**Product**
A remote-controlled, tracked hydrodemolition robot: it carries a high-pressure water jet over damaged concrete and breaks it out, leaving the reinforcement.

**Who needs it**
Concrete-repair contractors on bridges, car parks and tunnels. Each machine is built for one customer and repaired on site by the customer's own fitters.

**Work**
- Jet: 1,400 bar, about 220 L/min, from the customer's separate pump; 2 kN reaction at the nozzle
- Floors, walls to 2.5 m and soffits to 2.8 m; a way to add height later
- A strip at least 1.8 m wide from one standing position
- Any cut, upright ones too, can be moved 150 mm to either side with the tracks standing
- Jet leans at least 30° each way, to reach behind bars
- Jet sweeps a path at least 50 mm wide at the nozzle, 4 cycles a second

**Travel**
- 2.5 t ready to work
- Stowed with hoses: 3.3 m long, 2.25 m wide, 2.4 m high at most
- Tracks fit between trailer wheel arches 1.35 m apart, yet stand at least 1.6 m wide at work
- Climbs 15° ramps; 25 m/min on the level

**Surroundings and safety**
- Outdoors, in constant spray, grit and flying rubble
- A stop button or loss of radio halts the machine and ends the jet

**Must fit**
- Water hose: Type M swivel, 1-12 UNF, 60° cone seat
- The pump's stop cable

**Volume and maker**
- 30 a year
- A plate-working and welding shop with a small machine room. Large weldments don't fit its mill, and there is no budget of hours for hand-fitting long sliding faces.

The designer's answer:

**What the jet and the trailer ask for**

At 1,400 bar water leaves at √(2 × 140 MPa / 1,000 kg/m³) = 529 m/s. At 220 L/min that pushes back with 3.67 kg/s × 529 = 1.9 kN, so I design for 2 kN. The worst cases are a soffit, where the reaction adds to the weight of the head, and a wall at full height, where it pushes the mast backward. I estimate everything the mast carries at 600 kg.

**Getting to the soffit and under 2.4 m**

1. *A mast, not a jointed arm.* An arm must move several joints together to hold the nozzle's distance from a wall, and each adds play. A mast keeps that distance while the hoist climbs.

2. *The mast folds.* With the head pitched forward, the nozzle is 541 mm above the roll axis. For a level cut at 2.5 m on a wall the upper guide rollers would stand at 2.36 m and a rigid mast would end at 2.41 m, already over the limit. A telescope needs a second set of long guides. I hinge a 1,286 mm lattice truss on a fixed mast whose guide bars end 1,442 mm above the ground. It folds back over the hood at 1,710 mm and clears the beacon by 60 mm. A bolted flange at its end takes a further section.

3. *The joint closes under weight.* Raised, the guide bars butt in front and a 30 mm pin holds behind. Overhead work pulls the pin with (2.7 kN m of weight + 2 kN × 1.08 m) / 0.235 m = 21 kN, or 15 MPa of shear on its two faces with the head at mid-beam. With the beam upright at a high wall the jet's 2 kN × 1.65 m = 3.3 kN m stays below the 4.0 kN m of weight about the hinge. Leaned 35° downward the jet brings 4.3 kN m, and the fold cylinder's lock valve holds the difference. Two lock screws back out into the mast as a second hold. Sensors on screws, cylinder and hoist decide when lift or fold is free.

4. *Guides without milling.* The hoist grips 80 × 15 bright bars with eight eccentric cam followers and four shimmed bronze pads. Play is set at fitting, so the guides need no milling after welding, provided the bars stay parallel within the 0.4 mm of play; a welding jig for that has to be worked out. The module 4 racks meet in the middle of a tooth gap, and the pinion runs across the joint.

**Placing the cut**

5. *Beam plus side shift.* A head running on a 2 m beam travels 1,684 mm. A 2.12 m beam would reach 1.8 m alone, but couldn't move an upright cut sideways. A carriage on the cross beam shifts the whole wrist ±210 mm and brings the strip to 2,104 mm.

6. *Wrist.* A worm slew drive rolls the beam; a helical rotary actuator pitches it. Both are bought with their own bearings.

7. *Beam on edge.* An 80 × 80 × 6 tube turned 45° gives four grooved wheels their track on its upper and lower edges, with no separate rails. The wheels are hardened stainless 420.

8. *Lance motion.* The lance crosses the tilt axis, so the reaction puts little torque on that drive. Stops sit at ±35°. A crank of 8 mm throw on a 100 mm arm rocks the lance ±4.6°; 400 mm below the pivot that is a 64 mm path.

9. *Lance tube.* 25.4 mm outside suits the 1-12 UNF hose thread; the bore is 9.4 mm. At the root of the nozzle cap's M24 × 1.5 thread (22.16 mm) hoop stress is 140 × (11.08² + 4.7²) / (11.08² − 4.7²) = 201 MPa. If the nozzle seals only at the 14 mm mouth of its seat, it is about 330 MPa there. Whether hardened stainless 420 carries that in wet service isn't shown: its temper has to be set, and the thread's notch, the cap's preload and the pump's pressure cycles reckoned in.

**Narrow on the trailer, wide at work**

10. No fixed gauge meets both 1.35 m and 1.6 m. Each track slides on two 80 mm square tubes in 120 mm sleeves, on shimmed acetal strips, moved by one cylinder: 1,200 to 1,800 mm overall. With the beam upright, the head at its top and the jet sideways, 2 kN × 3.12 m = 6.2 kN m meets about 24.5 kN × 0.775 m = 19 kN m of weight.

**Need against drive**

- Track: 24.5 kN × (sin 15° + 0.1) = 8.8 kN; two drives give 2 × 1,800 N m / 0.1375 m = 26 kN
- Widening: about 14 kN of friction and drag, estimated; 1,473 mm² × 14 MPa = 20.6 kN pulling
- Fold: 130 kg × 9.81 × 0.62 m = 0.8 kN m; 1.4 kN m
- Lift: 5.9 + 2 = 7.9 kN; 12 kN
- Shift: 2 kN plus pad friction, still to be calculated for an overhead jet at the beam's end; 6.5 kN
- Roll, with the jet leaned and the head at the beam's end: at most (2 + 1) kN × 1.1 m = 3.3 kN m; 4.6 kN m
- Pitch: 2 kN × 0.50 m with the lance rocked, plus about 1 kN m of weight = 2.0 kN m; 3.0 kN m
- Traverse, beam upright: 1 kN of head + 2 kN × sin 35° = 2.1 kN; 3.6 kN

**Spray, hoses and stopping**

11. An 18 kW diesel drives a load-sensing pump, which feeds twelve proportional valve sections. Hydraulic drives stand the spray, and all but the lance's rocking drive hold by brake, worm or load-holding valve.

12. One hose bundle lies coiled over the left track and pays out as the hoist rises. The running belt would chafe it through, so a tray of 6 mm plate, bolted to the centre frame, holds it clear at either track width; the tray's underside stays 26 mm above the belt. It weighs 7 kg, and a belly plate of 8 mm instead of 10 mm saves 11 kg. Another bundle hangs from a tall coil spring to the head in a free loop, which serves traverse, roll and pitch without a drag chain.

13. The stop button and the radio receiver feed a two-channel safety relay. It cuts the valves, dumps oil pressure, stops the diesel and, through the pump socket, makes the water pump dump and idle.

**Making thirty a year**

- *Plates and panels* (frames, mast, truss, hoist, shroud): laser-cut S355, bent where needed, welded. No special dies; profiles carry the holes and windows.
- *Front box, lance cradle, clamps:* stainless 304.
- *Guide bars, slide tubes, feed beam:* sawn stock.
- *Pins, axles, hubs, wheels, lance:* turned; wheel flanks and lance seats ground after hardening.
- *Racks and pinions:* racks milled, pinions hobbed, in C45 and, at the head, stainless 420.
- *Hood doors and roof:* ASA sheet formed over a mould and routed. This asks for 5° draft on the door edges and generous radii.
- *Bought:* engine, pump, valves, final drives, rubber belts, rollers, cylinders, slew drives, actuator, motors, bearings, nozzle, electrics.

**Order of assembly and service**

1. Weld and paint the frames; build each track with idler, rollers and drive.
2. Slide the tracks into the centre frame, pin the cylinders, lever on the belts. The idlers go back 50 mm for this.
3. Bolt on the hose tray and then the mast, lower the hoist over it, fit lift pinion and gear, then the cross beam with its carriage.
4. Add wrist, beam and head; the beam's end plates follow the head and are the traverse stops.
5. Fit deck, power pack and hood, then pin on the truss.
6. Lay the hoses, set followers and pads, test the stop circuit with the pump cable in.

Pads, followers and acetal strips are reset on site with shims and hand tools; for the strips the track must be drawn out of its sleeves.

**Check against the brief**

- Jet, 1,400 bar and 2 kN: lance not shown, about 330 MPa hoop stress before notch, preload and fatigue; that sum is due before release. Head wheel bearings see an estimated 5.6 kN against 9 kN static; to be tested.
- Floors: met, nozzle 85 mm above the ground. Walls 2.5 m: met, 2.82 m. Soffits 2.8 m: missed as it stands. The nozzle reaches 3.10 m with the jet upright, but the hose arch stands 0.42 m above it and would press on the soffit; before release the hoses need a lower route for this work, and the two coil springs that carry them must be shorter, as their clamps stand above the nozzle too. Whether the loop then still allows full traverse, roll and pitch has to be worked out. Added height: the flange is there; the further section is still to be designed.
- Strip 1.8 m: met, 2.10 m. Sideways 150 mm: met, 210 mm.
- Lean 30°: met, 35°. Sweep 50 mm: met, 64 mm; 4 cycles a second: designed for 5, to be tested.
- Mass 2.5 t: estimated at 2.5 t with oil, fuel and hoses, no margin; to be weighed. If it is over, plates such as the 10 mm deck floor must be thinner.
- Stowed, 3.3 × 2.25 × 2.4 m: met, 2.96 × 2.02 × 2.15 m with hoses.
- Tracks 1.35 m and 1.6 m: met, 1.20 and 1.80 m.
- Ramp 15°: drive force met, 26 kN against 8.8 kN; grip on wet concrete and balance, with 600 kg hung in front, must be worked out before release. 25 m/min: designed for 29, which needs 2 × 22 L/min, or 2,460 rpm at the 18 mL pump before leakage; to be tested.
- Spray, grit and flying rubble: sealed wheel and crank bearings, stainless parts and a 4 mm steel shroud with rubber flaps at the head; life to be tested. The lance's sintered bushes have no seals yet and need them.
- Stop: to be tested with each customer's pump.
- Hose thread: met, 1-12 UNF with 60° cone. Pump's stop cable: socket fitted; each customer must be asked which plug the cable has.

Still open: the free hose loop can rub on beam or wrist in some poses, so the operator must watch it. Watching won't stop a worn hose from bursting: before release the controller must be made to bar these poses, which have to be found with the hoses fitted and may cost some reach; where the brief's strip, walls or soffits need such a pose, the loop must be led clear of beam and wrist instead. Trade-offs I accept: with the wrist upright the controller ends pitch at 125° to save the hose support. The lock screws are turned by hand, and their locking strips wear. The pump's stop line therefore also runs through two relay contacts of the controller, which ends the jet if a sensor shows that a raised mast's screw has crept; the weight alone then keeps the joint closed. None of the changes still due before release is in the model yet: it has the high hose route and the long coil springs, and it lacks the seals for the lance's bushes and the barred poses or a loop led clear.

design.py (build123d, millimetres) builds the pieces and their assembly, and ends with product, the parts list, where each made piece names the folder of its shop programs. Part 1 of 6:

FILE: design.py
"""Tracked hydrodemolition robot, 2.5 t, with a folding mast. The front is -x, the left side -y; the mast stands at x = 0."""

import math
from functools import cache

from build123d import *


def span(x0, x1, y0, y1, r=0):
    return [(x0, y0, r), (x1, y0, r), (x1, y1, r), (x0, y1, r)]


def ring(count, r, start=0, centre=(0, 0)):
    angles = (math.radians(start + 360 * k / count) for k in range(count))
    return [(centre[0] + r * math.cos(a), centre[1] + r * math.sin(a)) for a in angles]


def grid(xs, ys):
    return [(x, y) for x in xs for y in ys]


def both(value, middle=0):
    return (middle - value, middle + value)


def row(first, step, count):
    return [first + k * step for k in range(count)]


UP, DOWN, FORE, AFT, LEFT, RIGHT = (0, 0, 1), (0, 0, -1), (-1, 0, 0), (1, 0, 0), (0, -1, 0), (0, 1, 0)
SIDES = (-1, 1)  # left, right
PITCH = {3: 0.5, 4: 0.7, 5: 0.8, 6: 1, 8: 1.25, 10: 1.5, 12: 1.75, 16: 2, 20: 2.5, 24: 3, 30: 3.5}
CLEAR = {3: 3.4, 4: 4.5, 5: 5.5, 6: 6.6, 8: 9, 10: 11, 12: 13.5, 16: 17.5, 20: 22, 30: 33}
HEXAGON = {6: (10, 4), 8: (13, 5.3), 10: (16, 6.4), 12: (18, 7.5), 16: (24, 10), 20: (30, 12.5), 30: (46, 18.7)}  # across flats, head
CAP_HEAD = {3: (5.5, 2.5), 4: (7, 3), 5: (8.5, 4), 6: (10, 5), 8: (13, 6), 10: (16, 8), 12: (18, 10)}  # head, key
BUTTON_HEAD = {6: (10.5, 3.3, 4), 8: (14, 4.4, 5), 10: (17.5, 5.5, 6)}  # across, high, key
SUNK_HEAD = {6: (13.44, 4)}  # across, key
BEARINGS = {6205: (25, 33.6, 52, 15), 7205: (25, 33.6, 52, 15), "NJ305": (25, 38, 62, 17)}  # bore, inner ring, outside, width
PRESS = 0.012  # interference of a bearing's ring
BEND = 2  # inside bend radius, in thicknesses

# Tracks. Sizes across a track count outward from its middle.
TRACK_Y, WIDEN = 625, 150  # middle of a track as drawn; travel each way
BELT_WIDE, BELT_LINKS = 250, 51  # rubber track 250 x 72 x 51
BELT_IN, BELT_CORD, BELT_BACK, BELT_OUT = 130, 137.5, 155, 175  # radii round the wheels
HORN_GAP, HORN_WIDE, HORN_HIGH = 19, 18, 22
IDLER, SPROCKET = (-220, BELT_OUT), (1185, 197)
SPROCKET_TEETH, SPROCKET_T, SPROCKET_ROOT, SPROCKET_TIP = 12, 25, BELT_IN, 150
ROLLER_R, ROLLER_EAR = 55, 32
ROLLERS = [(x, BELT_OUT - BELT_IN + ROLLER_R) for x in row(37, 223, 5)] + [(440, 260)]  # five below, one on top
TRACK_IN, TRACK_T = 80, 10  # half the room between the side plates; their thickness
TRACK_OUT = TRACK_IN + TRACK_T
TRACK_X, TRACK_Z = (-300, 1035), (100, 258)
TRACK_END_X, TRACK_END_T = 1000, 20
TRACK_TOP_LONG, TRACK_NOTCH = 502, (62, 45)  # the notch lets the idler go back 50 for its spring and to fit the belt
TRACK_TOP_X = (-120, TRACK_END_X - TRACK_TOP_LONG)
DRIVE_PILOT, DRIVE_HUB, DRIVE_PLATE_T = 135, 150, 20
DRIVE_BOLTS, SPROCKET_BOLTS = ring(8, 82, 22.5), ring(8, 87, 22.5)
DRIVE_FACE, DRIVE_CAP = DRIVE_PLATE_T - TRACK_IN, 105
IDLER_HUB, IDLER_HALF, IDLER_SEAL, HUB_HALF = 80, 45, (32, 10), 57  # the idler
IDLER_GROOVE, IDLER_CIRCLIP = (65, 2.15), (5.5, 7.3, 2)  # DIN 472 for a 62 bore: the groove, then band, lug and thickness
FORK_IN, FORK_T, FORK_HALF, FORK_X = 59, 20, 35, (-262, -75)
YOKE_T, ADJUSTER_Z, ADJUSTER_END, ADJUSTER_BOLTS, GREASE_X = 20, 203, 196, grid(both(34), [0]), 151
GUIDE_X, GUIDE_LONG, GUIDE_T = -185, 170, 12
SLIDE, SLIDE_WALL, SLIDE_LONG, SLIDE_Z = 80, 10, 730, 190
SLIDE_STRIP, SLIDE_SHIM, STRIP_LEAD, STRIP_SINK = (380, 50, 8), 1.5, 30, 17.5  # each strip is shimmed to 0.5 of play in its sleeve
STRIP_Y, SLIDE_SCREWS = (SLIDE_STRIP[0] - SLIDE_LONG) / 2, grid(both(110), [0])
SLIDE_X = {-1: (-20, 860), 1: (120, 720)}
RAM_X = {-1: 330, 1: 540}
WIDEN_BORE, FOLD_BORE, RAM_ROD, RAM_WALL, RAM_DEAD, RAM_EYE, RAM_PIN = 50, 40, 25, 5, 175, 25, 20  # closed, a cylinder is stroke + RAM_DEAD long
LUG_T, LUG_R, LUG_GAP, SHORT_LUG, LONG_LUG = 12, 30, 26, 45, 190
PIN_GRIP = LUG_GAP + 2 * LUG_T

# Centre frame and front box
FRAME_HALF, FRAME_T, FRAME_X, FRAME_LOW, FRAME_TAIL, FRAME_TOP = 340, 15, (-150, 1240), 110, 290, 455
FRAME_IN = FRAME_HALF - FRAME_T
SLEEVE, SLEEVE_WALL = 120, 10
BED_TOP, BED_T, BED_END, BELLY_END = 330, 20, 200, 950
RAIL_WIDE, DECK_BOLTS = 70, grid(row(370, 280, 4), both(285))
BOX_FRONT, BOX_HALF, BOX_LOW, BOX_NOSE, BOX_TOP, BOX_T, BOX_BACK_T = -335, 250, 215, 345, 400, 3, 6
BOX_BOLTS = grid(both(280), (240, 295))
BOX_DRAIN, BOX_DRAINS = 20, grid((-305, -180), both(215))  # in the floor's corners, for what runs in through the tray
TRAY_X, TRAY_HALF, TRAY_DEEP = (35, 150), 130, 30  # along the lid from its front edge
HOSE_TRAY_X, HOSE_TRAY_Y, HOSE_TRAY_Z = (-24, 185, 236), (-662, -350, -336, -245), (384, 424)  # over the left belt; the foot ends at 185, before the frame side rises
HOSE_TRAY_BOLTS = grid(row(5, 75, 3), [-275])
BOX_LID = Plane((BOX_FRONT, 0, BOX_NOSE), x_dir=(FRAME_X[0] - BOX_BACK_T - BOX_FRONT, 0, BOX_TOP - BOX_NOSE), z_dir=(BOX_NOSE - BOX_TOP, 0, FRAME_X[0] - BOX_BACK_T - BOX_FRONT))

# Mast and truss. The truss is drawn folded.
MAST_FRONT, MAST_REAR, MAST_IN, MAST_T, MAST_TOP = -140, 145, 130, 10, 1442
FOOT_T, FOOT_HALF = 20, 235
MAST_LOW = BED_TOP + FOOT_T
MAST_BOLTS = grid(row(-105, 85, 4), both(200))
MAST_DRAIN, MAST_DRAINS = 30, grid(both(90), [MAST_LOW])  # half-round notches in the back, where it stands on the foot
BAR_T, BAR_IN, BAR_OUT = 15, 90, 170  # bright bar h11
BAR_BACK = MAST_FRONT + BAR_T
HINGE, HINGE_PIN, HINGE_EAR, HINGE_TUBE, HINGE_BUSH = (103, 1467), 30, 42, 56, (30, 38, 30, 46, 4)
HINGE_BORE = 34
LOCK = (-105, 1471)  # the hole in the mast's ears that the raised truss's lock screws are backed out into
TRUSS_LOCK = (HINGE[0] + LOCK[1] - HINGE[1], HINGE[1] + HINGE[0] - LOCK[0])
LOCK_LONG, LOCK_TRAVEL = 25, 11  # locked, a screw is flush with the ear
LOCK_SENSOR_Y, LOCK_SENSOR_SCREWS, LOCK_LEAD = 60, grid([0], both(20)), 12
BACKLASH, KEY_DEEP = 0.3, 3.3
LIFT_MODULE, LIFT_TEETH, LIFT_RACK = 4, 24, 40
LIFT_STEP = math.pi * LIFT_MODULE
MAST_GAPS, TRUSS_GAPS = 48, 102
LIFT_LINE = MAST_FRONT + 1 + LIFT_MODULE  # the rack's pitch line
WEB_X = MAST_FRONT + 1 + LIFT_RACK
MAST_RACK_SCREWS, TRUSS_RACK_SCREWS = (60, 220, 380, 560), row(110, 270, 5)  # from the joint
TRUSS_TOP, TRUSS_LOW, TRUSS_START = HINGE[1] + HINGE[0] - MAST_FRONT, HINGE[1] + HINGE[0] - MAST_REAR, HINGE[0] - HINGE[1] + MAST_TOP
TRUSS_SEAM, TRUSS_STRAP, TRUSS_END, TRUSS_IN = 339, 1300, 1364, 119
TRUSS_UNDER, TRUSS_WEB = TRUSS_TOP - BAR_T, HINGE[1] + HINGE[0] - WEB_X
BAY_X, BAY_STEP, BAY_HALF, BAY_Z = 458, 205, 128, (1480, 1652)  # the lattice
CRANK_PIN, CRANK_R, CRANK_T, CRANK_END = (-13, 1578), 60, 15, 135
FOLD_FOOT, FOLD_STROKE = (MAST_REAR - MAST_T - LONG_LUG, 930), 240
STOP_T, STOP_LONG, STOP_WIDE = 20, 50, BAR_OUT - MAST_IN - MAST_T
STOP_PLATE, STOP_SCREWS = (1304, TRUSS_END, 1545, 1685), grid([1325], (1565, 1620))  # the upper stops come off for a further mast section
JOINT_T, JOINT_BOLTS, JOINT_DOWELS = 20, grid(both(85), both(80)), grid(both(88), [0])  # the flange that it is bolted to

# Hoist and cross beam
HOIST_X, HOIST_Z, HOIST_HALF, HOIST_CAP, COVER_T, TIE_T = (-204, 164), (670, 1360), 280, (-150, 1420), 3, 8
PAD_T, PAD_WIDE, PAD_SHIM, PLAY = 10, 20, 2, 0.4  # the play is set at fitting and after wear: pads by shims of 1 to 3, followers by their eccentrics
CHEEK_IN, CHEEK_T = BAR_OUT + PLAY + PAD_T + PAD_SHIM, 15
CHEEK_OUT = CHEEK_IN + CHEEK_T
FOLLOWER_R, FOLLOWER_STUD, FOLLOWER_COLLAR, FOLLOWER_Z = 26, 29.5, (24, 14), (720, 1310)  # cam followers
FOLLOWERS = grid((MAST_FRONT - FOLLOWER_R - PLAY, BAR_BACK + FOLLOWER_R + PLAY), FOLLOWER_Z)
HOIST_PAD_X, HOIST_PAD_Z, HOIST_PAD_SCREW = MAST_FRONT + BAR_T / 2, (810, 1200), 30
COVER_POSTS = grid(both(90, sum(HOIST_X) / 2), (760, 1270))
LIFT_TRAVEL = HINGE[1] + TRUSS_END - HINGE[0] - STOP_T - FOLLOWER_R - FOLLOWER_Z[1]
LIFT_PINION = (LIFT_LINE - LIFT_MODULE * LIFT_TEETH / 2, MAST_TOP - 39 * LIFT_STEP)
LIFT_SHAFT, LIFT_BOLTS, WORM_OFF = 40, grid(both(51), both(51)), (-75, 45)  # bolts as on UCF208; the worm lies forward and outward
LIFT_HUB, LIFT_SHOULDER, LIFT_SPACER = (72, 24), 50, (48.3, 4)  # the pinion is shut in between the shaft's shoulder and a spacer tube
CROSS_X, CROSS_Z, CROSS_HALF, FLANGE_T, CROSS_T = (-510, -345), (785, 1030), 500, 20, 10
CROSS_WEB_X, NOSE_T, NOSE_HALF, NOSE_Z = -485, 15, 335, (832, 1000)
NOSE_BOLTS = grid((-318, -140, 140, 318), (860, 975))
CROSS_SLOTS, CROSS_HOLES = (-460, -374), grid([-440], row(-430, 215, 5))
BULKHEAD_Z, BULKHEAD_T, BULKHEAD_Y, BULKHEAD_END = 985, 12, (400, 500), -190
FITTINGS = [(x, y) for y in (480, 450, 420) for x in row(-298, 30, 4)]  # in pairs: pitch, slew, shift, traverse, oscillator, tilt
RIGHT_FITTINGS = range(2, 8)  # those that the right bulkhead has
HUB_AT, HUB_SCREWS, HUB_SOCKETS = (-380, 905), grid([0], both(54)), row(-36, 18, 5)  # the encoders' CAN hub
SADDLE_X, SADDLE_Z, SADDLE_DEEP, SADDLE_T = (-55, 10), (1235, 1345), 100, 4
RACK, RACK_MODULE = 30, 3  # side shift and traverse
RACK_STEP, RACK_HOLE = math.pi * RACK_MODULE, -16
SHIFT_GAPS, SHIFT_SCREWS, SHIFT_LINE, SHIFT_TEETH, SHIFT = 48, row(-195, 130, 4), 887, 24, 210
SHIFT_Z, MOTOR_WINDOW = SHIFT_LINE + RACK_MODULE * SHIFT_TEETH / 2, (170, 108, 30)
MOTOR_PILOT, MOTOR_BOLT, MOTOR_SHAFT, MOTOR_REACH, MOTOR_FLANGE, MOTOR_PAD = 82.55, 53.2, 25, 54, 12, 14  # SAE A flange
MOTOR_LONG, MOTOR_ENCODER, MOTOR_PORTS = 195, 215, grid(both(14), [-168])  # behind the flange; the ports lie clear of the hoist's nose
PINION_FACE = MOTOR_REACH + 3

# Flanged bearing unit UCF208, to its data sheet
UCF_A = 130  # side of the flange
UCF_W = 100  # hub diameter at the flange
UCF_E = 102  # bolt spacing
UCF_HOLE = 16  # bolt hole
UCF_G = 16  # flange thickness
UCF_HUB = 36  # height of the housing
UCF_I = 21  # height of the bearing's middle
UCF_BORE = 40  # shaft diameter
UCF_SEAT = 80  # ball seat of the insert
UCF_B = 49.2  # inner ring's length
UCF_SHORT = 19  # inner ring from the middle to its short end
UCF_BO = 21  # insert's outer ring width
UCF_RIM = 51.8  # inner ring's outside
UCF_GRUB = 8  # two grub screws, 120 degrees apart
UCF_KEY = 4  # hexagon key for them
UCF_END = 8  # grub screws from the long end

# Shift carriage, slew drive and wrist
SLED_T, SLED_HALF, SLED_SCREW, HOOK_HIGH, HOOK_BOLTS = 20, 215, 196, 37, row(-150, 100, 4)
SLED_ROOM = PLAY + PAD_T + PAD_SHIM
SLED_X = (CROSS_X[0] - SLED_ROOM, CROSS_X[1] + SLED_ROOM)  # the carriage's inner faces
SLED_Z = (CROSS_Z[0] - SLED_ROOM, CROSS_Z[1] + SLED_ROOM)
SLED_FACE = SLED_X[0] - SLED_T
FLANGE_Z = (CROSS_Z[0] + FLANGE_T / 2, CROSS_Z[1] - FLANGE_T / 2)
PINION_WIDE, PINION_HUB = 26, 18
ROLL_Z, SLEW_R, SLEW_HIGH, SLEW_RING, SLEW_WORM = 907, 185, 118, 135, (-165, 50)
SLEW_BOLTS, RING_BOLTS = ring(6, 168, 30), ring(8, 105, 22.5)
WRIST_X, WRIST_T, WRIST_IN, WRIST_Z = SLED_FACE - SLEW_HIGH, 20, 190, (825, 935)
PITCH_AXIS, ARM_IN, ACTUATOR_SHAFT, ACTUATOR_FLANGE = (-752, 990), 155, 90, 80
ACTUATOR_BOLTS, ACTUATOR_DOWELS = ring(6, 66), ring(2, 34, 90)
ACTUATOR_SHIM = 1  # at each end, chosen to fill the welded fork
ACTUATOR_HALF = WRIST_IN - ACTUATOR_SHIM
ARM_BOLTS = [(-835, 900), (-795, 850), (-818, 785)]

# Feed beam and head. Sizes across the head count from its middle.
BEAM, BEAM_SIZE, BEAM_WALL, BEAM_HALF, BEAM_END_T = (-970, 762), 80, 6, 1000, 10
BEAM_TIP = BEAM_SIZE / math.sqrt(2)
FEED_LINE, FEED_GAPS, FEED_SCREWS, FEED_TEETH, STRIP_T = -1053, 190, row(-840, 280, 7), 24, 10
HEAD_Y = 8 * RACK_STEP
HEAD_X, HEAD_T, HEAD_HALF, HEAD_Z = -1063, 15, 150, (370, 895)
HEAD_FACE = HEAD_X - HEAD_T
WHEEL_V, WHEEL_ROOT, WHEEL_R, WHEEL_HALF, WHEEL_Y = 24, 2, 38, 28, 110
WHEELS = grid(both(WHEEL_Y), both(BEAM_TIP + WHEEL_V + 0.1, BEAM[1]))  # each axle is set to the beam within its bolt's clearance
TRAVERSE = BEAM_HALF - BEAM_END_T - WHEEL_Y - WHEEL_R
FEED_X, FEED_SHELF = FEED_LINE - RACK_MODULE * FEED_TEETH / 2, BEAM[1] - PINION_WIDE / 2 + PINION_FACE
SHELF_HALF, SHELF_REACH, PINION_WINDOW = 80, 58, (45, 740)  # motor and pinion lie in a notch of the head plate, 45 clear of the water hose's end
TILT_Z, TILT_OUT, TILT_BOLTS, CRADLE_BOLTS = 485, 25, ring(6, 68), ring(4, 35, 45)
TILT = 35  # the jet leaves under the side skirts up to 38 degrees
CRADLE_HUB, FINGER, FINGER_X, TILT_STOP_R = 100, (20, 130), -1092, 105  # a finger on the hub (half width, reach) meets two stops
CRADLE_X, CRADLE_IN, CRADLE_T, CRADLE_Z = -1125, 70, 12, (432, 555)
CRADLE_OUT = CRADLE_IN + CRADLE_T
LANCE_X, LANCE_D, LANCE_BORE, LANCE_Z, NOZZLE_Z = -1210, 25.4, 9.4, (105, 700), 85
LANCE_THREAD, CAP_FLATS, WEEP = 30, 32, (2, 19)  # the cap's weep hole and its height
HOSE_THREAD, HOSE_CONE = (LANCE_D, 25.4 / 12), (14, 60)  # size and pitch, then mouth and angle: water jetting port Type M, 1-12 UNF, rated 2070 bar
CAP_THREAD, CAP_LAND = (24, 1.5), LANCE_THREAD + 4  # the lower end is turned down for the cap
NOZZLE_CONE, NOZZLE_DROP = (14, 60), 8  # the nozzle's metal seat
COLLAR, WHIP_EYE, WHIP_EYE_D = (45, 15), (-1235, 535), 14
HOLDER, HOLDER_BORE, HOLDER_Z, HOLDER_SCREWS = (60, 45), 25.8, (450, 605), (520, 560)  # deep and half wide; drill 1 1/64 inch
TRUNNION, TRUNNION_BUSH, TRUNNION_BOLTS = (LANCE_X, TILT_Z), (16, 22, 16, 28, 3), ring(3, 22)
TRUNNION_SEAT, TRUNNION_FLANGE, TRUNNION_T = 24, 60, 6
TRUNNION_SHIM, TRUNNION_PLAY = 1, 0.2  # a shim of 0.2 to 1.8 under each flange, chosen at fitting, centres the holder in the welded cradle and sets its end play
TRUNNION_Y = CRADLE_OUT + TRUNNION_SHIM
OSCILLATOR, THROW, ROCKER = (-1330, 555), 8, (LANCE_X, 585)
THROW_PIN = (OSCILLATOR[0], OSCILLATOR[1] + THROW)
LINK_T, LINK_ROOM, HOUSING, OSCILLATOR_BOLT = 12, 12.25, (96, 50), 40
CRANK_KEYWAY, CRANK_KEY_Z = (5.03, 10.3), (HOUSING[1] - 27, HOUSING[1])  # DIN 6885 for a 16 mm shaft
SENSOR_SCREWS = grid([-64], (630, 675))
SHROUD_T, SHROUD_LOW, SHROUD_HIGH, SHROUD_HALF, NECK_TOP, NECK_T = 4, 88, 255, (360, 295), 415, 8
SHROUD_FRONT = [(-1290, SHROUD_HIGH), (-1378, 200), (-1440, SHROUD_LOW)]
SHROUD_REAR = [(-978, SHROUD_LOW), (-1045, SHROUD_HIGH), (HEAD_FACE - NECK_T, SHROUD_HIGH)]
NECK_BOLTS = grid((-125, -75, 75, 125), [392])
SKIRT_T, SKIRT_LAP, SKIRT_FLOOR, FLAP_HALF, FLAP_ENDS = 6, 34, 4, 390, (-1565, -820)
FLAP_SCREWS, SKIRT_SCREWS, SKIRT_X = row(-300, 120, 6), row(-1395, 125, 4), (-1418, -997)
PATCH, PATCH_SCREWS = (64, 80), grid(both(20), both(24))
LIP, LIP_HALF, LIP_SCREWS, LIP_STRIP_T = (-12, 48), 265, row(-240, 80, 7), 3  # the rubber lip before the lance, along the slope from its screws
LINER, LINER_SCREWS = (-1300, -1050, 64, 144), grid((-1265, -1075), [104])  # up the side's slope

# Hose supports
COIL_D, COIL_WIRE, TALL_COIL, SHORT_COIL = 50, 11, (20, 31), (15, 36)  # pitch and turns
SOCKET_D, SOCKET_HIGH, SOCKET_FLOOR = 58, 80, 20
SLEEVED_HOSE, CLAMP_T, CLAMP_LONG, CLAMP_HALF, CLAMP_SCREWS = 58, 8, 120, 55, grid(both(42), both(45))
CLAMP_STRAP_T = 2
STAND_TOP, STAND_LEAN, STAND_Y, STAND_T = (-565, 1122), 13, (-100, 190), 8
STAND_SOCKET, EAR_LEAN, EAR_HIGH = (0, 150), 16, 22
MANIFOLD, MANIFOLD_SCREWS, MANIFOLD_PORTS, MANIFOLD_Y = (120, 80), grid(both(45), [0]), row(-45, 30, 4), -50
MANIFOLD_HIGH, MANIFOLD_ROWS = (42, 60), ([21], [15, 45])  # on the sled and on the head
HEAD_MANIFOLD = (-SHELF_HALF - MANIFOLD[0] / 2, 930)  # on the head plate's left ear
UNION, UNION_LONG = 20, 22  # M20 x 1.5, ISO 8434-1 12S
ELBOW, ELBOW_BEND, ELBOW_NUT, ELBOW_SWING = (55, 30), 22, 11, 45  # reach and rise of the oscillator's hose ends; they point forward and outward, so that the hoses bow aside as the lance tilts
PERCH, PERCH_LEAN = (-172, HOIST_HALF + 35, 1250), 6

# Deck and hood
DECK_X, DECK_HALF, BAND_TOP, BAND_T, FLOOR_T = (243, 1298), 528, 575, 6, 10
FLOOR = FRAME_TOP + FLOOR_T
HOOD_HALF, HOOD_TOP, HOOD_T, HOOD_R, SEAM = 463, 1300, 4, 18, 2
RAIL, RAIL_WALL, RAIL_T, RAIL_Y, RAIL_END, POST_X = 30, 3, 12, 445, 1325, 1265
RAIL_TOP = HOOD_TOP - HOOD_T
ROOF_SCREWS, REAR_SCREW = row(300, 310, 4), 1300
GRILLE_SLOT, GRILLE_Z = 10, row(695, 16, 35)
GRILLE_BANKS = [(-434, -170, 35), (-158, 19, 31)]  # ends and number of slots
DOOR_Y, DOOR_LOW, DOOR_CREASE, DOOR_SHOULDER = 535, 578, 1105, 492
DOOR_RIM = HOOD_HALF + SEAM
DOOR_NOSE = (288, 230)  # where the front chamfer leaves the side, and where it meets the rim
DOOR_REAR = [(1292, DOOR_LOW), (1384, 950), (1378, 1130), (1340, HOOD_TOP)]
DRAFT = math.tan(math.radians(5))
LOUVRE_X, LOUVRE_Z, LOUVRE_LEAN, LOUVRE_DEEP, LOUVRE_SLOTS = (578, 868), (752, 1112), 0.08, 20, row(764, 24, 15)
LOUVRE_SLOT = 10
LATCH_X, LATCH_Z, LATCH = (432, 1140), 648, (28, 90, 3)
HOOK_X, HOOK_Z, HOOK_T = (450, 1100), 1200, 3
CROWN_FOOT, CROWN_TOP, CROWN_Z = (275, 1262, 425), (380, 1222, 350), 1315
BEACON, HATCH, HATCH_KNOBS = (1155, 0), (630, 940, -105, 105), grid((685, 885), [-80])
BEACON_HOLES, WIDE_WASHER = grid(both(35), [0]), (6.4, 18, 1.6)
BEACON_SCREWS = [(BEACON[0] + u, BEACON[1] + v) for u, v in BEACON_HOLES]
HATCH_HOLE, HATCH_HOLE_D = (785, 0), 125  # a hand hole under the hatch
HEADER_SCREWS, BAND_SCREWS = grid((-400, -200, 200, 400), [1280]), grid(row(-350, 350, 3), [556])
STOP_BUTTON = (1185, 516)
PUMP_LINK = (-150, 505)  # the socket for the water pump's stop cable

# Power pack and electrics
ENGINE, MOUNT_HIGH, FOOT_HIGH = (640, -190, 690), 50, 12  # the crankshaft's middle
ENGINE_FEET = grid(both(165), both(160))
PUMP_X, PUMP_BOLTS = 270, grid(both(73), [0])  # SAE B
CLEANER_SCREWS, SILENCER_SCREWS, EXHAUST = grid([232], both(35)), grid(both(38), [150]), (ENGINE[1] + 150, 1030)
TAIL_PIPE, TAIL_PIPE_D, TAIL_PIPE_WALL = (ENGINE[0] + 165, 1395), 38, 1.5
LAGGING, LAGGING_D = (840, 1330), 58
CLEANER, CLEANER_X = (-165, 390), (170, 450)  # on the inlet side, 230 from the exhaust
COOLER_Y, COOLER_Z, COOLER_CORE = (-440, 25), (630, 1250), (690, 1190)
COOLER_SCREWS = [(-390, 655), (0, 655), (0, 1220), (-130, 1220)]
TANK, TANK_T, TANK_PLATE, TANKS = (370, 330, 370), 3, 8, [(680, 235), (1060, 235)]  # fuel, oil
TANK_FOOT, TANK_BOLTS, TANK_PORTS = 12, grid(both(140), both(183)), grid(both(100), [70]) + [(0, -90)]
BOSS_D, BOSS_HIGH, BOSS_THREAD = 50, 16, 36
VALVE_X, VALVE_Y, VALVE_Z, VALVE_SECTIONS, VALVE_STEP = 345, 235, 620, 12, 28
VALVE_BOLTS, VALVE_ENDS = grid(both(30), both(190)), 184
BATTERY, BATTERY_AT, STRAP_T = (242, 175, 190), (1070, -353), 3
POLES = grid(both(95), [-58])  # plus, minus
STRAP_SCREWS = grid(both(BATTERY[0] / 2 + 24), [0])
DECK_HOLE, DECK_HOLE_D = (468, 45), 80
COUPLING, COUPLING_CUT, COUPLING_SCREWS, COUPLING_WAYS = (-370, 535), 126, grid(both(77), [0]), grid(row(-45, 30, 4), row(-45, 30, 4))
FILTER_AT, FILTER_SCREWS = (100, 1150), grid(both(22), [0])
PANEL_X, PANEL_T, PANEL_Z = 1262, 6, (880, 1250)
CONTROLLER_AT, RECEIVER_AT, RELAY_AT, SAFETY_AT = (-290, 1120), (330, 1160), (160, 1130), (335, 980)
UNITS, RECEIVER_PLUGS, SAFETY_PLUGS = (CONTROLLER_AT, RECEIVER_AT, RELAY_AT, SAFETY_AT), both(15), row(-39, 26, 4)
UNIT_SCREWS = grid(both(40), [0])
BOARD, BOARD_T, BOARD_HOLES, BOARD_Z = (110, 80), 1.6, grid(both(50), both(35)), 14
CASE, CASE_SCREWS, GLANDS = (150, 120, 55), grid(both(68), both(53)), row(-55, 22, 6)
TERMINALS, TERMINAL_Y, GLAND_Z = (-41, -19, 3, 25), 30, 22  # the first pole of each terminal block


# ---------------------------------------------------------------- sketching and placing
class Outline(BaseSketchObject):
    """A closed outline through corners (x, y); a third number rounds the corner, or chamfers it if negative."""

    def __init__(self, *corners, mode=Mode.ADD):
        spots, edges, ends = [Vector(*c[:2]) for c in corners], [], []
        for k, (spot, corner) in enumerate(zip(spots, corners)):
            size = corner[2] if len(corner) > 2 else 0
            back, on = ((spots[n] - spot).normalized() for n in (k - 1, (k + 1) % len(spots)))
            cut = size / math.tan(math.radians(back.get_angle(on)) / 2) if size > 0 else -size
            a, b = spot + back * cut, spot + on * cut
            ends.append((a, b))
            if size:
                edges.append(Edge.make_tangent_arc(a, -back, b) if size > 0 else Edge.make_line(a, b))
        edges += [Edge.make_line(p[1], q[0]) for p, q in zip(ends, ends[1:] + ends[:1]) if (p[1] - q[0]).length > 1e-6]
        face = Face(Wire(edges))
        super().__init__(face if face.normal_at().Z > 0 else -face, mode=mode)


class Strip(Outline):
    """The section of a bent sheet of thickness t that lies to the left of a path, with inside radius r."""

    def __init__(self, path, t, r=None):
        r, spots = r or BEND * t, [Vector(*p) for p in path]
        lefts = [Vector(0, 0, 1).cross(b - a).normalized() for a, b in zip(spots, spots[1:])]
        near, far = [], []
        for spot, m, n in zip(spots, lefts[:1] + lefts, lefts + lefts[-1:]):
            other, turn = spot + (m + n) * (t / (1 + m.dot(n))), m.cross(n).Z
            radii = (0, 0) if abs(turn) < 1e-9 else (r + t, r) if turn > 0 else (r, r + t)
            near.append((spot.X, spot.Y, radii[0]))
            far.append((other.X, other.Y, radii[1]))
        super().__init__(*near, *far[::-1])


class Teeth(BaseSketchObject):
    """A spur gear's outline, 20 degrees, with a tooth on +x."""

    def __init__(self, module, teeth):
        pitch = module * teeth / 2
        base, root, tip = pitch * math.cos(math.radians(20)), pitch - 1.25 * module, pitch + module
        involute = lambda r: math.tan(a := math.acos(min(base / r, 1))) - a
        half = lambda r: (math.pi * module - BACKLASH) / (4 * pitch) + involute(pitch) - involute(r)
        spot = lambda r, a: (r * math.cos(a), r * math.sin(a))
        edges, step, low = [], 2 * math.pi / teeth, max(base, pitch - 0.85 * module)
        foot = half(low) + 0.37 * module / root
        for a in (k * step for k in range(teeth)):
            for s in SIDES:
                edges.append(Edge.make_three_point_arc(*(spot(r, a + s * half(r)) for r in (low, pitch, tip))))
                edges.append(Edge.make_three_point_arc(spot(low, a + s * half(low)), spot(root + 0.14 * module, a + s * (half(low) + 0.125 * module / root)), spot(root, a + s * foot)))
            edges.append(Edge.make_three_point_arc(*(spot(tip, a + k * half(tip)) for k in (-1, 0, 1))))
            edges.append(Edge.make_line(spot(root, a + foot), spot(root, a + step - foot)))
        face = Face(Wire(edges))
        super().__init__(face if face.normal_at().Z > 0 else -face)


def discs(d, points, mode=Mode.ADD):
    with Locations(*points):
        Circle(d / 2, mode=mode)


def holes(d, points):
    discs(d, points, Mode.SUBTRACT)


def window(*corners):
    Outline(*corners, mode=Mode.SUBTRACT)


def block(x0, x1, y0, y1, z0, z1, r=0, mode=Mode.ADD):
    """A box between these faces, with its upright edges rounded."""
    with BuildSketch(Plane.XY.offset(z0)) as base:
        Outline(*span(x0, x1, y0, y1, r))
    extrude(base.sketch, amount=z1 - z0, mode=mode)


def drums(d, points, start, end, plane=Plane.XY, mode=Mode.ADD):
    """Cylinders at these points of a plane, from start to end along its normal."""
    with BuildSketch(plane.offset(min(start, end))) as base:
        discs(d, points)
    extrude(base.sketch, amount=abs(end - start), mode=mode)


def drum(d, start, end, point=(0, 0), plane=Plane.XY, mode=Mode.ADD):
    drums(d, [point], start, end, plane, mode)


def bores(d, points, start, end, plane=Plane.XY):
    drums(d, points, start, end, plane, Mode.SUBTRACT)


def hexagon(flats, start, end, mode=Mode.ADD):
    with BuildSketch(Plane.XY.offset(start)) as base:
        RegularPolygon(flats / 2, 6, major_radius=False)
    extrude(base.sketch, amount=end - start, mode=mode)


def turned(*profile, mode=Mode.ADD):
    """A profile (r, z) revolved about z."""
    with BuildSketch(Plane.XZ) as half:
        Outline(*profile)
    revolve(half.sketch, Axis.Z, mode=mode)


def at(x, y, z, way=UP, x_way=None):
    """The place of a piece whose z points along way."""
    return Location(Plane((x, y, z), x_dir=x_way or (RIGHT if abs(way[0]) == 1 else AFT), z_dir=way))


def out(side):
    return (0, side, 0)


def tapped(d, points, start, end, plane=Plane.XY):
    """The tapped holes of a bought unit."""
    spot = lambda p, h: list(plane.from_local_coords((*p, h)))
    return [{"male": False, "d": d, "pitch": PITCH[d], "from": spot(p, start), "to": spot(p, end)} for p in points]


def stud(d, start, end, pitch=None):
    return [{"male": True, "d": d, "pitch": pitch or PITCH[d], "from": [0, 0, start], "to": [0, 0, end]}]


# ---------------------------------------------------------------- standard parts
@cache
def make_screw(standard, d, length):
    with BuildPart() as p:
        turned((0, 0), (d / 2, 0), (d / 2, -length, -min(0.6, d / 10)), (0, -length))
        if standard == "ISO10642":
            head, key = SUNK_HEAD[d]
            turned((0, 0), (head / 2, 0), (0, -head / 2))
            hexagon(key, -0.4 * d, 0, Mode.SUBTRACT)
        elif standard == "ISO4017":
            flats, high = HEXAGON[d]
            hexagon(flats, 0, high)
            turned((flats / 2, high), (flats, high), (flats, high - 0.4 * flats), mode=Mode.SUBTRACT)
        elif standard == "ISO4762":
            head, key = CAP_HEAD[d]
            turned((0, 0), (head / 2, 0), (head / 2, d, -d / 10), (0, d))
            hexagon(key, 0.45 * d, d, Mode.SUBTRACT)
        elif standard == "ISO7380":
            head, high, key = BUTTON_HEAD[d]
            turned((0, 0), (head / 2, 0), (head / 2, 0.35 * high), (0.3 * head, high), (0, high))
            hexagon(key, 0.4 * high, high, Mode.SUBTRACT)
        else:
            hexagon(d / 2, -0.6 * d, 0, Mode.SUBTRACT)
    return p.part


def make_ring(bore, outside, high):
    """A washer, or one ring of a ball bearing."""
    with BuildPart() as p:
        turned(*span(bore / 2, outside / 2, 0, high))
    return p.part


def make_inner_ring(number):
    bore, race, _, wide = BEARINGS[number]
    return make_ring(bore, race, wide)


def make_outer_ring(number):
    _, race, outside, wide = BEARINGS[number]
    return make_ring(race + 0.1, outside, wide)


def make_bush(bore, outside, length, flange, lip):
    """Sintered bronze; the flange stands on z = 0."""
    with BuildPart() as p:
        turned((bore / 2, lip - length, -0.4), (outside / 2, lip - length, -0.4), (outside / 2, 0), (flange / 2, 0), (flange / 2, lip), (bore / 2, lip, -0.4))
    return p.part


def make_circlip(groove, band, lug, gap):
    """DIN 471, 1.2 thick, sprung into its groove."""
    inner, across = groove / 2, gap / 2 + 2
    with BuildPart() as p:
        with BuildSketch() as flat:
            discs(groove + 1.6 * band, [(0, 0.2 * band)])
            with Locations(*grid(both(across), [-0.6 * inner])):
                Rectangle(4, inner + lug, align=(Align.CENTER, Align.MAX))
            Circle(inner + lug, mode=Mode.INTERSECT)
            holes(groove, [(0, 0)])
            window(*span(*both(gap / 2), -inner - 2 * lug, 0))
            fillet(flat.vertices(), 0.15 * band)
            holes(2, grid(both(across), [-math.sqrt((inner + lug - 2) ** 2 - across**2)]))
        extrude(amount=1.2)
    return p.part


# ---------------------------------------------------------------- tracks
def belt_line(r):
    """The belt's outline at radius r round idler, last roller and sprocket."""
    with BuildSketch() as s:
        Outline(IDLER, (ROLLERS[4][0], IDLER[1]), SPROCKET)
        offset(amount=r)
    return s.sketch


def belt_links(start):
    """The places of the links, with y pointing out of the belt; the first sits on the sprocket."""
    cord = belt_line(BELT_CORD).wire()
    first, middle = cord.param_at_point((SPROCKET[0] + BELT_CORD, SPROCKET[1], 0)), cord.center(CenterOf.BOUNDING_BOX)
    for k in range(BELT_LINKS):
        u = (first + (k + start) / BELT_LINKS) % 1
        spot, way = cord @ u, cord % u
        way *= 1 if way.cross(spot - middle).Z > 0 else -1
        yield Location((spot.X, spot.Y), math.degrees(math.atan2(way.Y, way.X)))


def make_belt():
    inside, back, lug = BELT_IN - BELT_CORD, BELT_BACK - BELT_CORD, BELT_OUT - BELT_CORD
    with BuildPart() as p:
        for side in SIDES:  # the lugs of the two halves are staggered
            with BuildSketch(Plane.XZ.offset(side * HORN_GAP)):
                add(belt_line(BELT_BACK))
                with Locations(*belt_links(side / 4)):
                    Outline((-22, back - 4), (22, back - 4), (13, lug), (-13, lug))
                add(belt_line(BELT_IN), mode=Mode.SUBTRACT)
            extrude(amount=side * (BELT_WIDE / 2 - HORN_GAP))
        with BuildSketch(Plane.XZ):  # the middle, with pockets for the sprocket's teeth between the cores
            add(belt_line(BELT_BACK + 4))
            add(belt_line(BELT_IN), mode=Mode.SUBTRACT)
            with Locations(*belt_links(0)):
                window((-24, inside - 6), (24, inside - 6), (18, 15), (-18, 15))
        extrude(amount=HORN_GAP, both=True)
        with BuildSketch(Plane.XZ.offset(HORN_GAP), Plane.XZ.offset(-HORN_GAP - HORN_WIDE)):  # guide horns
            with Locations(*belt_links(0.5)):
                Outline((-14, inside + 2), (-7, inside - HORN_HIGH), (7, inside - HORN_HIGH), (14, inside + 2))
        extrude(amount=HORN_WIDE)
    return p.part


def make_track_side():
    with BuildPart() as p:
        with BuildSketch(Plane.XZ):
            Outline(*span(*TRACK_X, *TRACK_Z, 6))
            discs(2 * ROLLER_EAR, ROLLERS)
            holes(CLEAR[12], ROLLERS)
            holes(36, [(GREASE_X, ADJUSTER_Z + 4)])
        extrude(amount=TRACK_T / 2, both=True)
    return p.part


def make_track_top():
    deep, wide = TRACK_NOTCH
    with BuildPart() as p:
        with BuildSketch():
            Outline(*span(0, TRACK_TOP_LONG, *both(TRACK_IN)))
            window(*span(-deep, deep, *both(wide / 2), 8))
        extrude(amount=-TRACK_T)
    return p.part


def make_track_end():
    """It ties the drive plate to both sides and the top."""
    with BuildPart() as p:
        block(0, TRACK_END_T, *both(TRACK_IN), *TRACK_Z)
    return p.part


def make_track_bulkhead():
    with BuildPart() as p:
        with BuildSketch(Plane.YZ):
            Outline(*span(*both(TRACK_IN), 165, TRACK_Z[1] - TRACK_T))
            holes(CLEAR[16], [(0, ADJUSTER_Z)])
        extrude(amount=GUIDE_T)
    return p.part


def make_idler_guide():
    with BuildPart() as p:
        block(*both(GUIDE_LONG / 2), *both(FORK_T / 2), *both(GUIDE_T / 2))
    return p.part


def make_drive_plate():
    root = TRACK_END_X + TRACK_END_T
    with BuildPart() as p:
        with BuildSketch(Plane.XZ):
            Outline((root, TRACK_Z[0] + 6), (SPROCKET[0], SPROCKET[1] - 104), (SPROCKET[0], SPROCKET[1] + 104), (root, TRACK_Z[1] - 6))
            discs(208, [SPROCKET])
            with Locations(SPROCKET):
                holes(DRIVE_PILOT + 0.4, [(0, 0)])
                holes(CLEAR[12], DRIVE_BOLTS)
        extrude(amount=DRIVE_PLATE_T / 2, both=True)
    return p.part


def square_tube(size, wall, length):
    """Hollow section along y, about its middle."""
    with BuildPart() as p:
        with BuildSketch(Plane.XZ):
            RectangleRounded(size, size, 1.5 * wall)
            RectangleRounded(size - 2 * wall, size - 2 * wall, 0.5 * wall, mode=Mode.SUBTRACT)
        extrude(amount=length / 2, both=True)
    return p.part


def make_slide_tube():
    """Its tail, with the strips, points to -y."""
    spots = [(0, STRIP_Y + u) for u, _ in SLIDE_SCREWS]
    with BuildPart() as p:
        add(square_tube(SLIDE, SLIDE_WALL, SLIDE_LONG))
        for plane in (Plane.XY, Plane.ZY):
            bores(6, spots, *both(SLIDE / 2), plane)
    return p.part


def make_slide_strip():
    long, wide, t = SLIDE_STRIP
    lead, sink = t * math.tan(math.radians(STRIP_LEAD)), (STRIP_SINK - CLEAR[6]) / 2
    with BuildPart() as p:
        with BuildSketch(Plane.XZ):
            Outline((-long / 2, 0), (long / 2, 0), (long / 2 - lead, t), (lead - long / 2, t))
        extrude(amount=wide / 2, both=True)
        with Locations(*[(x, y, t - sink) for x, y in SLIDE_SCREWS]):
            Cone(CLEAR[6] / 2, STRIP_SINK / 2, sink, align=(Align.CENTER, Align.CENTER, Align.MIN), mode=Mode.SUBTRACT)
        bores(CLEAR[6], SLIDE_SCREWS, 0, t)
    return p.part


def shim(long, wide, t, hole, screws):
    with BuildPart() as p:
        with BuildSketch():
            Rectangle(long, wide)
            holes(hole, screws)
        extrude(amount=t)
    return p.part


def make_slide_shim():
    return shim(*SLIDE_STRIP[:2], SLIDE_SHIM, CLEAR[6], SLIDE_SCREWS)


def lug(reach, nose=LUG_R, r=LUG_R):
    with BuildPart() as p:
        with BuildSketch():
            Outline((-reach, -LUG_R), (nose, -LUG_R, r), (nose, LUG_R, r), (-reach, LUG_R))
            holes(RAM_PIN, [(0, 0)])
        extrude(amount=LUG_T / 2, both=True)
    return p.part


def make_short_lug():
    return lug(SHORT_LUG)


def make_long_lug():
    return lug(LONG_LUG)


def make_cylinder_pin():
    r, groove = RAM_PIN / 2 + 0.02, -PIN_GRIP - 0.2  # pressed into the lugs
    with BuildPart() as p:  # groove for a circlip DIN 471 20 x 1.2
        turned((0, 5), (15, 5, -1), (15, 0), (r, 0), (r, groove), (9.5, groove), (9.5, groove - 1.3), (r, groove - 1.3), (r, groove - 6, -1), (0, groove - 6))
    return p.part


def cylinder_eye(x, way):
    drum(2 * RAM_PIN, *both(RAM_EYE / 2), (x, 0), Plane.XZ)
    block(*sorted((x, x + way * 36)), *both(RAM_EYE / 2), -16, 16)
    bores(RAM_PIN + 0.2, [(x, 0)], *both(RAM_EYE / 2), Plane.XZ)


def ram_ports(bore, stroke):
    """The mouths (x, y, z) of a cylinder's two ports, G1/4."""
    return [(x, 0, bore / 2 + 15) for x in (46, stroke + RAM_DEAD - 101)]


def make_barrel(bore, stroke):
    front = stroke + RAM_DEAD - 36
    with BuildPart() as p:
        drum(bore + 2 * RAM_WALL, 35, front, plane=Plane.YZ)
        for x, y, z in ram_ports(bore, stroke):
            drum(21, 0, z, (x, y))
        bores(bore, [(0, 0)], 42, 74 + stroke, Plane.YZ)
        bores(RAM_ROD + 0.1, [(0, 0)], 42, front, Plane.YZ)
        cylinder_eye(0, 1)
    return p.part


def make_piston_rod(bore, stroke):
    with BuildPart() as p:
        drum(bore - 0.1, 42, 74, plane=Plane.YZ)
        drum(RAM_ROD, 42, stroke + RAM_DEAD - 22, plane=Plane.YZ)
        cylinder_eye(stroke + RAM_DEAD, -1)
    return p.part


def make_roller_shaft():
    with BuildPart() as p:
        turned((0, -TRACK_IN), (22, -TRACK_IN), (22, -66), (12.5, -66), (12.5, 66), (22, 66), (22, TRACK_IN), (0, TRACK_IN))
        for s in SIDES:
            bores(12, [(0, 0)], s * TRACK_IN, s * (TRACK_IN - 28))
    return p.part


def make_roller_shell():
    with BuildPart() as p:
        turned((12.55, -65.9), (31, -65.9, -2), (31, -17), (ROLLER_R, -17, -3), (ROLLER_R, 17, -3), (31, 17), (31, 65.9, -2), (12.55, 65.9))
    return p.part


def make_final_drive():
    """Motor, brake and flange; z points out of the track."""
    with BuildPart() as p:
        turned((0, -190), (55, -190, -5), (55, -130), (DRIVE_PILOT / 2, -130, -3), (DRIVE_PILOT / 2, DRIVE_FACE), (96, DRIVE_FACE), (96, DRIVE_FACE + 20), (50, DRIVE_FACE + 20), (50, 60), (58, 60), (58, 80), (0, 80))
        bores(12, DRIVE_BOLTS, DRIVE_FACE, DRIVE_FACE + 20)
    return p.part

def make_drive_hub():
    seat = -SPROCKET_T / 2
    with BuildPart() as p:
        turned((50.05, DRIVE_FACE + 20.1), (DRIVE_HUB / 2, DRIVE_FACE + 20.1), (DRIVE_HUB / 2, seat - 20), (99, seat - 20), (99, seat), (DRIVE_HUB / 2, seat), (DRIVE_HUB / 2, DRIVE_CAP), (58.1, DRIVE_CAP), (58.1, 59.9), (50.05, 59.9))
        bores(10, SPROCKET_BOLTS, seat - 20, seat)
    return p.part


def make_drive_cap():
    with BuildPart() as p:
        turned((0, DRIVE_CAP), (DRIVE_HUB / 2, DRIVE_CAP), (DRIVE_HUB / 2, DRIVE_CAP + 8, -4), (0, DRIVE_CAP + 8))
        drums(16, grid([0], both(45)), DRIVE_CAP, DRIVE_CAP + 11)  # oil plugs
    return p.part


def make_sprocket():
    with BuildPart() as p:
        with BuildSketch():
            Circle(SPROCKET_ROOT)
            with PolarLocations(0, SPROCKET_TEETH):
                Outline((SPROCKET_ROOT - 6, -20), (SPROCKET_TIP, -8, 6), (SPROCKET_TIP, 8, 6), (SPROCKET_ROOT - 6, 20))
            holes(DRIVE_HUB + 0.4, [(0, 0)])
            holes(CLEAR[10], SPROCKET_BOLTS)
        extrude(amount=SPROCKET_T / 2, both=True)
    return p.part


def make_idler_disc():
    with BuildPart() as p:
        with BuildSketch():
            Circle(BELT_IN)
            holes(IDLER_HUB + 0.3, [(0, 0)])
            holes(40, ring(6, 85))
        extrude(amount=SPROCKET_T / 2, both=True)
    return p.part


def make_idler_hub():
    seat, wide = BEARINGS["NJ305"][2] - PRESS, BEARINGS["NJ305"][3]
    floor, rim = IDLER_GROOVE[0] / 2, IDLER_HALF + IDLER_GROOVE[1]
    groove = [(seat / 2, IDLER_HALF), (floor, IDLER_HALF), (floor, rim), (seat / 2, rim)]
    end = [(25, IDLER_HALF - wide), (seat / 2, IDLER_HALF - wide), *groove, (seat / 2, HUB_HALF, -0.5), (IDLER_HUB / 2, HUB_HALF, -1)]
    with BuildPart() as p:
        turned(*end, *[(r, -z, *edge) for r, z, *edge in end[::-1]])
    return p.part


def roller_race(play):
    """The room that the rollers of the idler's bearing run in, as a profile."""
    _, race, _, wide = BEARINGS["NJ305"]
    return span(race / 2 - 1, race / 2 + 7 + play, *both(4 + play, wide / 2))


def make_idler_inner_ring():
    with BuildPart() as p:
        add(make_inner_ring("NJ305"))
        turned(*roller_race(0))
    return p.part


def make_idler_outer_ring():
    with BuildPart() as p:
        add(make_outer_ring("NJ305"))
        turned(*roller_race(0.05), mode=Mode.SUBTRACT)
    return p.part


def make_idler_circlip():
    (band, lug, thick), outer, gap = IDLER_CIRCLIP, IDLER_GROOVE[0] / 2, 12
    with BuildPart() as p:
        with BuildSketch():
            Circle(outer)
            holes(2 * outer - 1.6 * band, [(0, -0.2 * band)])
            eyes = grid(both(gap / 2 + lug / 2), [-math.sqrt((outer - lug / 2 - 0.2) ** 2 - (gap / 2 + lug / 2) ** 2)])
            discs(lug, eyes)
            window(*span(*both(gap / 2 - 1), -outer - 1, 0))
            holes(3, eyes)
        extrude(amount=thick)
    return p.part


def make_idler_axle():
    with BuildPart() as p:
        turned((0, 0.3 - TRACK_IN), (12.48, 0.3 - TRACK_IN, -1), (12.48, TRACK_IN - 0.3, -1), (0, TRACK_IN - 0.3))
    return p.part


def make_idler_spacer():
    with BuildPart() as p:
        turned(*span(12.6, IDLER_SEAL[0] / 2, 0, FORK_IN - IDLER_HALF - 0.1, -0.3))
    return p.part


def make_idler_seal():
    """Its lips run on the spacer and keep the hub's grease in."""
    lip, rim, wide = IDLER_SEAL[0] / 2, BEARINGS["NJ305"][2] / 2, IDLER_SEAL[1]
    with BuildPart() as p:
        turned((rim - 2, 0), (rim, 0), (rim, wide), (lip + 1, wide), (lip, wide - 1), (lip + 1, wide - 3), (lip, 2), (lip + 3, 1), (lip + 3, wide - 2), (rim - 2, wide - 2))
    return p.part


def make_idler_fork():
    with BuildPart() as p:
        with BuildSketch(Plane.XZ):
            Outline((FORK_X[0], IDLER[1] - FORK_HALF, -8), (FORK_X[1], IDLER[1] - FORK_HALF), (FORK_X[1], IDLER[1] + FORK_HALF), (FORK_X[0], IDLER[1] + FORK_HALF, -8))
            holes(BEARINGS["NJ305"][0], [IDLER])
        extrude(amount=FORK_T / 2, both=True)
    return p.part


def make_yoke_plate():
    with BuildPart() as p:
        with BuildSketch(Plane.YZ):
            Outline(*span(*both(FORK_IN + FORK_T), *both(FORK_HALF, IDLER[1])))
            Outline(*span(*both(FORK_IN - 4), IDLER[1], ADJUSTER_Z + 34, 5))
            holes(CLEAR[10], [(y, ADJUSTER_Z) for y, _ in ADJUSTER_BOLTS])
        extrude(amount=YOKE_T)
    return p.part


def make_track_adjuster():
    """Recoil spring on its tie rod, and grease cylinder; z points to the rear."""
    end = ADJUSTER_END - FORK_X[1] - YOKE_T
    with BuildPart() as p:
        block(-46, 46, -40, 40, 0, 22, 15)
        turned((0, 22), *[spot for z in row(22, 22, 7) for spot in ((24, z), (41, z + 4), (41, z + 16), (24, z + 20))], (0, 174))
        drum(82, 170, 185)
        drum(62, 185, end)
        drum(10, -46, 46, (0, GREASE_X - FORK_X[1] - YOKE_T), Plane.YZ)  # grease valves
        bores(10, ADJUSTER_BOLTS, 0, 20)
        bores(16, [(0, 0)], end - 30, end)
    return p.part


# ---------------------------------------------------------------- centre frame and front box
def frame_side(side):
    with BuildPart() as p:
        with BuildSketch(Plane.XZ):
            Outline((FRAME_X[0], FRAME_LOW), (BELLY_END + 15, FRAME_LOW, 20), (1085, FRAME_TAIL, 30), (FRAME_X[1], FRAME_TAIL), (FRAME_X[1], FRAME_TOP), (BED_END, FRAME_TOP, 10), (BED_END, BED_TOP, 10), (FRAME_X[0], BED_TOP))
            with Locations(*grid(SLIDE_X[-1] + SLIDE_X[1], [SLIDE_Z])):
                RectangleRounded(SLEEVE + 0.3, SLEEVE + 0.3, 1.5 * SLEEVE_WALL, mode=Mode.SUBTRACT)
            window(*span(*both(42, RAM_X[side]), *both(48, SLIDE_Z), 12))
        extrude(amount=FRAME_T / 2, both=True)
    return p.part


def make_left_frame_side():
    return frame_side(-1)


def make_right_frame_side():
    return frame_side(1)


def make_sleeve():
    return square_tube(SLEEVE, SLEEVE_WALL, 2 * FRAME_HALF + 12)


def make_front_wall():
    with BuildPart() as p:
        with BuildSketch(Plane.YZ):
            Outline(*span(*both(FRAME_IN), FRAME_LOW, BED_TOP - BED_T))
            holes(10, BOX_BOLTS)
        extrude(amount=FRAME_T)
    return p.part


def make_cross_wall():
    with BuildPart() as p:
        with BuildSketch(Plane.YZ):
            Outline(*span(*both(FRAME_IN), FRAME_TAIL, FRAME_TOP))
            window(*span(-70, 70, FRAME_TOP - 85, FRAME_TOP - 25, 25))  # hoses
        extrude(amount=FRAME_T)
    return p.part


def make_mast_bed():
    with BuildPart() as p:
        with BuildSketch():
            Outline(*span(FRAME_X[0], BED_END, *both(FRAME_IN)))
            holes(16, MAST_BOLTS)
            holes(10, HOSE_TRAY_BOLTS)
        extrude(amount=-BED_T)
    return p.part


def make_belly_plate():
    with BuildPart() as p:
        with BuildSketch():
            Outline(*span(FRAME_X[0] + FRAME_T, BELLY_END, *both(FRAME_IN)))
            holes(110, [(RAM_X[s], -s * (FRAME_IN - LONG_LUG)) for s in SIDES])  # to the cylinders' pins; they drain too
        extrude(amount=TIE_T)
    return p.part


def make_deck_rail():
    with BuildPart() as p:
        with BuildSketch():
            Outline(*span(BED_END + FRAME_T, FRAME_X[1] - FRAME_T, 0, RAIL_WIDE))
            holes(12, [(x, FRAME_IN - y) for x, y in DECK_BOLTS if y > 0])
        extrude(amount=BED_T / 2, both=True)
    return p.part


def make_box_wrap():
    back = FRAME_X[0] - BOX_BACK_T
    with BuildPart() as p:
        with BuildSketch(Plane.XZ):
            Strip([(back - 1, BOX_TOP - 0.3), (BOX_FRONT, BOX_NOSE), (BOX_FRONT, BOX_LOW), (back, BOX_LOW)], BOX_T)
        extrude(amount=BOX_HALF - BOX_T, both=True)
        with BuildSketch(BOX_LID):
            Outline(*span(*TRAY_X, *both(TRAY_HALF), 5))
        extrude(amount=2 * BOX_T, both=True, mode=Mode.SUBTRACT)
        bores(BOX_DRAIN, BOX_DRAINS, BOX_LOW, BOX_LOW + BOX_T)
    return p.part


def make_box_end():
    back = FRAME_X[0] - BOX_BACK_T
    with BuildPart() as p:
        with BuildSketch(Plane.XZ):
            Outline((back, BOX_TOP), (BOX_FRONT, BOX_NOSE, 9), (BOX_FRONT, BOX_LOW, 9), (back, BOX_LOW))
        extrude(amount=BOX_T / 2, both=True)
    return p.part


def make_box_back():
    with BuildPart() as p:
        with BuildSketch(Plane.YZ):
            Outline((-300, BOX_LOW, 8), (300, BOX_LOW, 8), (300, 320, 8), (BOX_HALF, 340), (BOX_HALF, BOX_TOP), (-BOX_HALF, BOX_TOP), (-BOX_HALF, 340), (-300, 320, 8))
            holes(CLEAR[10], BOX_BOLTS)
        extrude(amount=-BOX_BACK_T)
    return p.part


def make_box_tray():
    with BuildPart() as p:
        with BuildSketch(Plane.XZ):
            Strip([(TRAY_X[0] - 4, 0), (TRAY_X[0] - 4, -TRAY_DEEP), (TRAY_X[1] + 4, -TRAY_DEEP), (TRAY_X[1] + 4, 0)], BOX_T)
        extrude(amount=TRAY_HALF + 10, both=True)
    return p.part


def make_hose_tray():
    """It stands on the mast bed and holds the coiled hoses clear of the left belt."""
    (front, foot, rear), (outer, edge, step, heel), (low, top) = HOSE_TRAY_X, HOSE_TRAY_Y, HOSE_TRAY_Z
    with BuildPart() as p:
        with BuildSketch(Plane.YZ.offset(front)):
            Strip([(outer, top), (outer, low), (step, low), (step, BED_TOP), (heel, BED_TOP)], BAND_T)
        extrude(amount=rear - front)
        block(foot, rear + 1, edge, heel + 1, BED_TOP - 1, top, mode=Mode.SUBTRACT)  # room for the frame side
        bores(CLEAR[10], HOSE_TRAY_BOLTS, BED_TOP, BED_TOP + BAND_T)
    return p.part


def make_tray_end():
    outer, edge, floor, top = HOSE_TRAY_Y[0] + BAND_T, HOSE_TRAY_Y[1], HOSE_TRAY_Z[0] + BAND_T, HOSE_TRAY_Z[1]
    with BuildPart() as p:
        with BuildSketch(Plane.YZ):
            Outline((outer, floor, BEND * BAND_T + 1), (edge, floor), (edge, top, 20), (outer, top))
        extrude(amount=BAND_T)
    return p.part


# ---------------------------------------------------------------- mast and truss
def make_mast_foot():
    with BuildPart() as p:
        with BuildSketch():
            Outline(*span(MAST_FRONT - 8, MAST_REAR + 40, *both(FOOT_HALF), 20))
            holes(CLEAR[16], MAST_BOLTS)
        extrude(amount=FOOT_T)
    return p.part


def make_mast_side():
    with BuildPart() as p:
        with BuildSketch(Plane.XZ):
            Outline((BAR_BACK, MAST_LOW), (MAST_REAR, MAST_LOW), (MAST_REAR, HINGE[1] + 75, HINGE_EAR), (20, MAST_TOP, 30), (LOCK[0] + 20, MAST_TOP, 8), (LOCK[0] + 20, LOCK[1] + 22, 18), (BAR_BACK + 2, LOCK[1] + 22, 18), (BAR_BACK, MAST_TOP))
            for z in (475, 850, 1130):
                window(*span(-100, 40, z, z + 145, 15))
            holes(HINGE_PIN, [HINGE])  # reamed in line after welding
            holes(CLEAR[16], [LOCK])
        extrude(amount=MAST_T / 2, both=True)
    return p.part


def make_mast_gusset():
    with BuildPart() as p:
        with BuildSketch(Plane.YZ):
            Outline((0, 0), (85, 0), (85, 20), (20, 100), (0, 100))
        extrude(amount=MAST_T / 2, both=True)
    return p.part


def make_mast_back():
    with BuildPart() as p:
        with BuildSketch(Plane.YZ):
            Outline(*span(*both(MAST_IN), MAST_LOW, MAST_TOP - 37))
            holes(40, [(0, MAST_TOP - s) for s in MAST_RACK_SCREWS[1:]])  # to the rack's screws
            holes(24, [(0, MAST_TOP - MAST_RACK_SCREWS[0])])
            window(*span(-60, 60, MAST_LOW + 20, MAST_LOW + 140, 25))  # hoses
            holes(MAST_DRAIN, MAST_DRAINS)
        extrude(amount=-MAST_T)
    return p.part


def make_mast_web():
    notch, low = TRUSS_IN - CRANK_T - 4, MAST_TOP - 150
    with BuildPart() as p:
        with BuildSketch(Plane.YZ):
            Outline((-MAST_IN, MAST_LOW), (MAST_IN, MAST_LOW), (MAST_IN, low), (notch, low, 8), (notch, MAST_TOP - 1), (-notch, MAST_TOP - 1), (-notch, low, 8), (-MAST_IN, low))
            holes(CLEAR[10], [(0, MAST_TOP - s) for s in MAST_RACK_SCREWS])
        extrude(amount=MAST_T)
    return p.part


def make_fold_lug():
    """It bridges the mast from back to web."""
    return lug(LONG_LUG, FOLD_FOOT[0] - WEB_X - MAST_T, 0)


def guide_bar(length):
    with BuildPart() as p:
        block(0, length, *both((BAR_OUT - BAR_IN) / 2), 0, BAR_T)
    return p.part


def make_mast_bar():
    return guide_bar(MAST_TOP - MAST_LOW)


def make_truss_bar():
    return guide_bar(TRUSS_END - TRUSS_START)


def make_lift_stop():
    with BuildPart() as p:
        block(0, STOP_LONG, *both(STOP_WIDE / 2), 0, STOP_T)
    return p.part
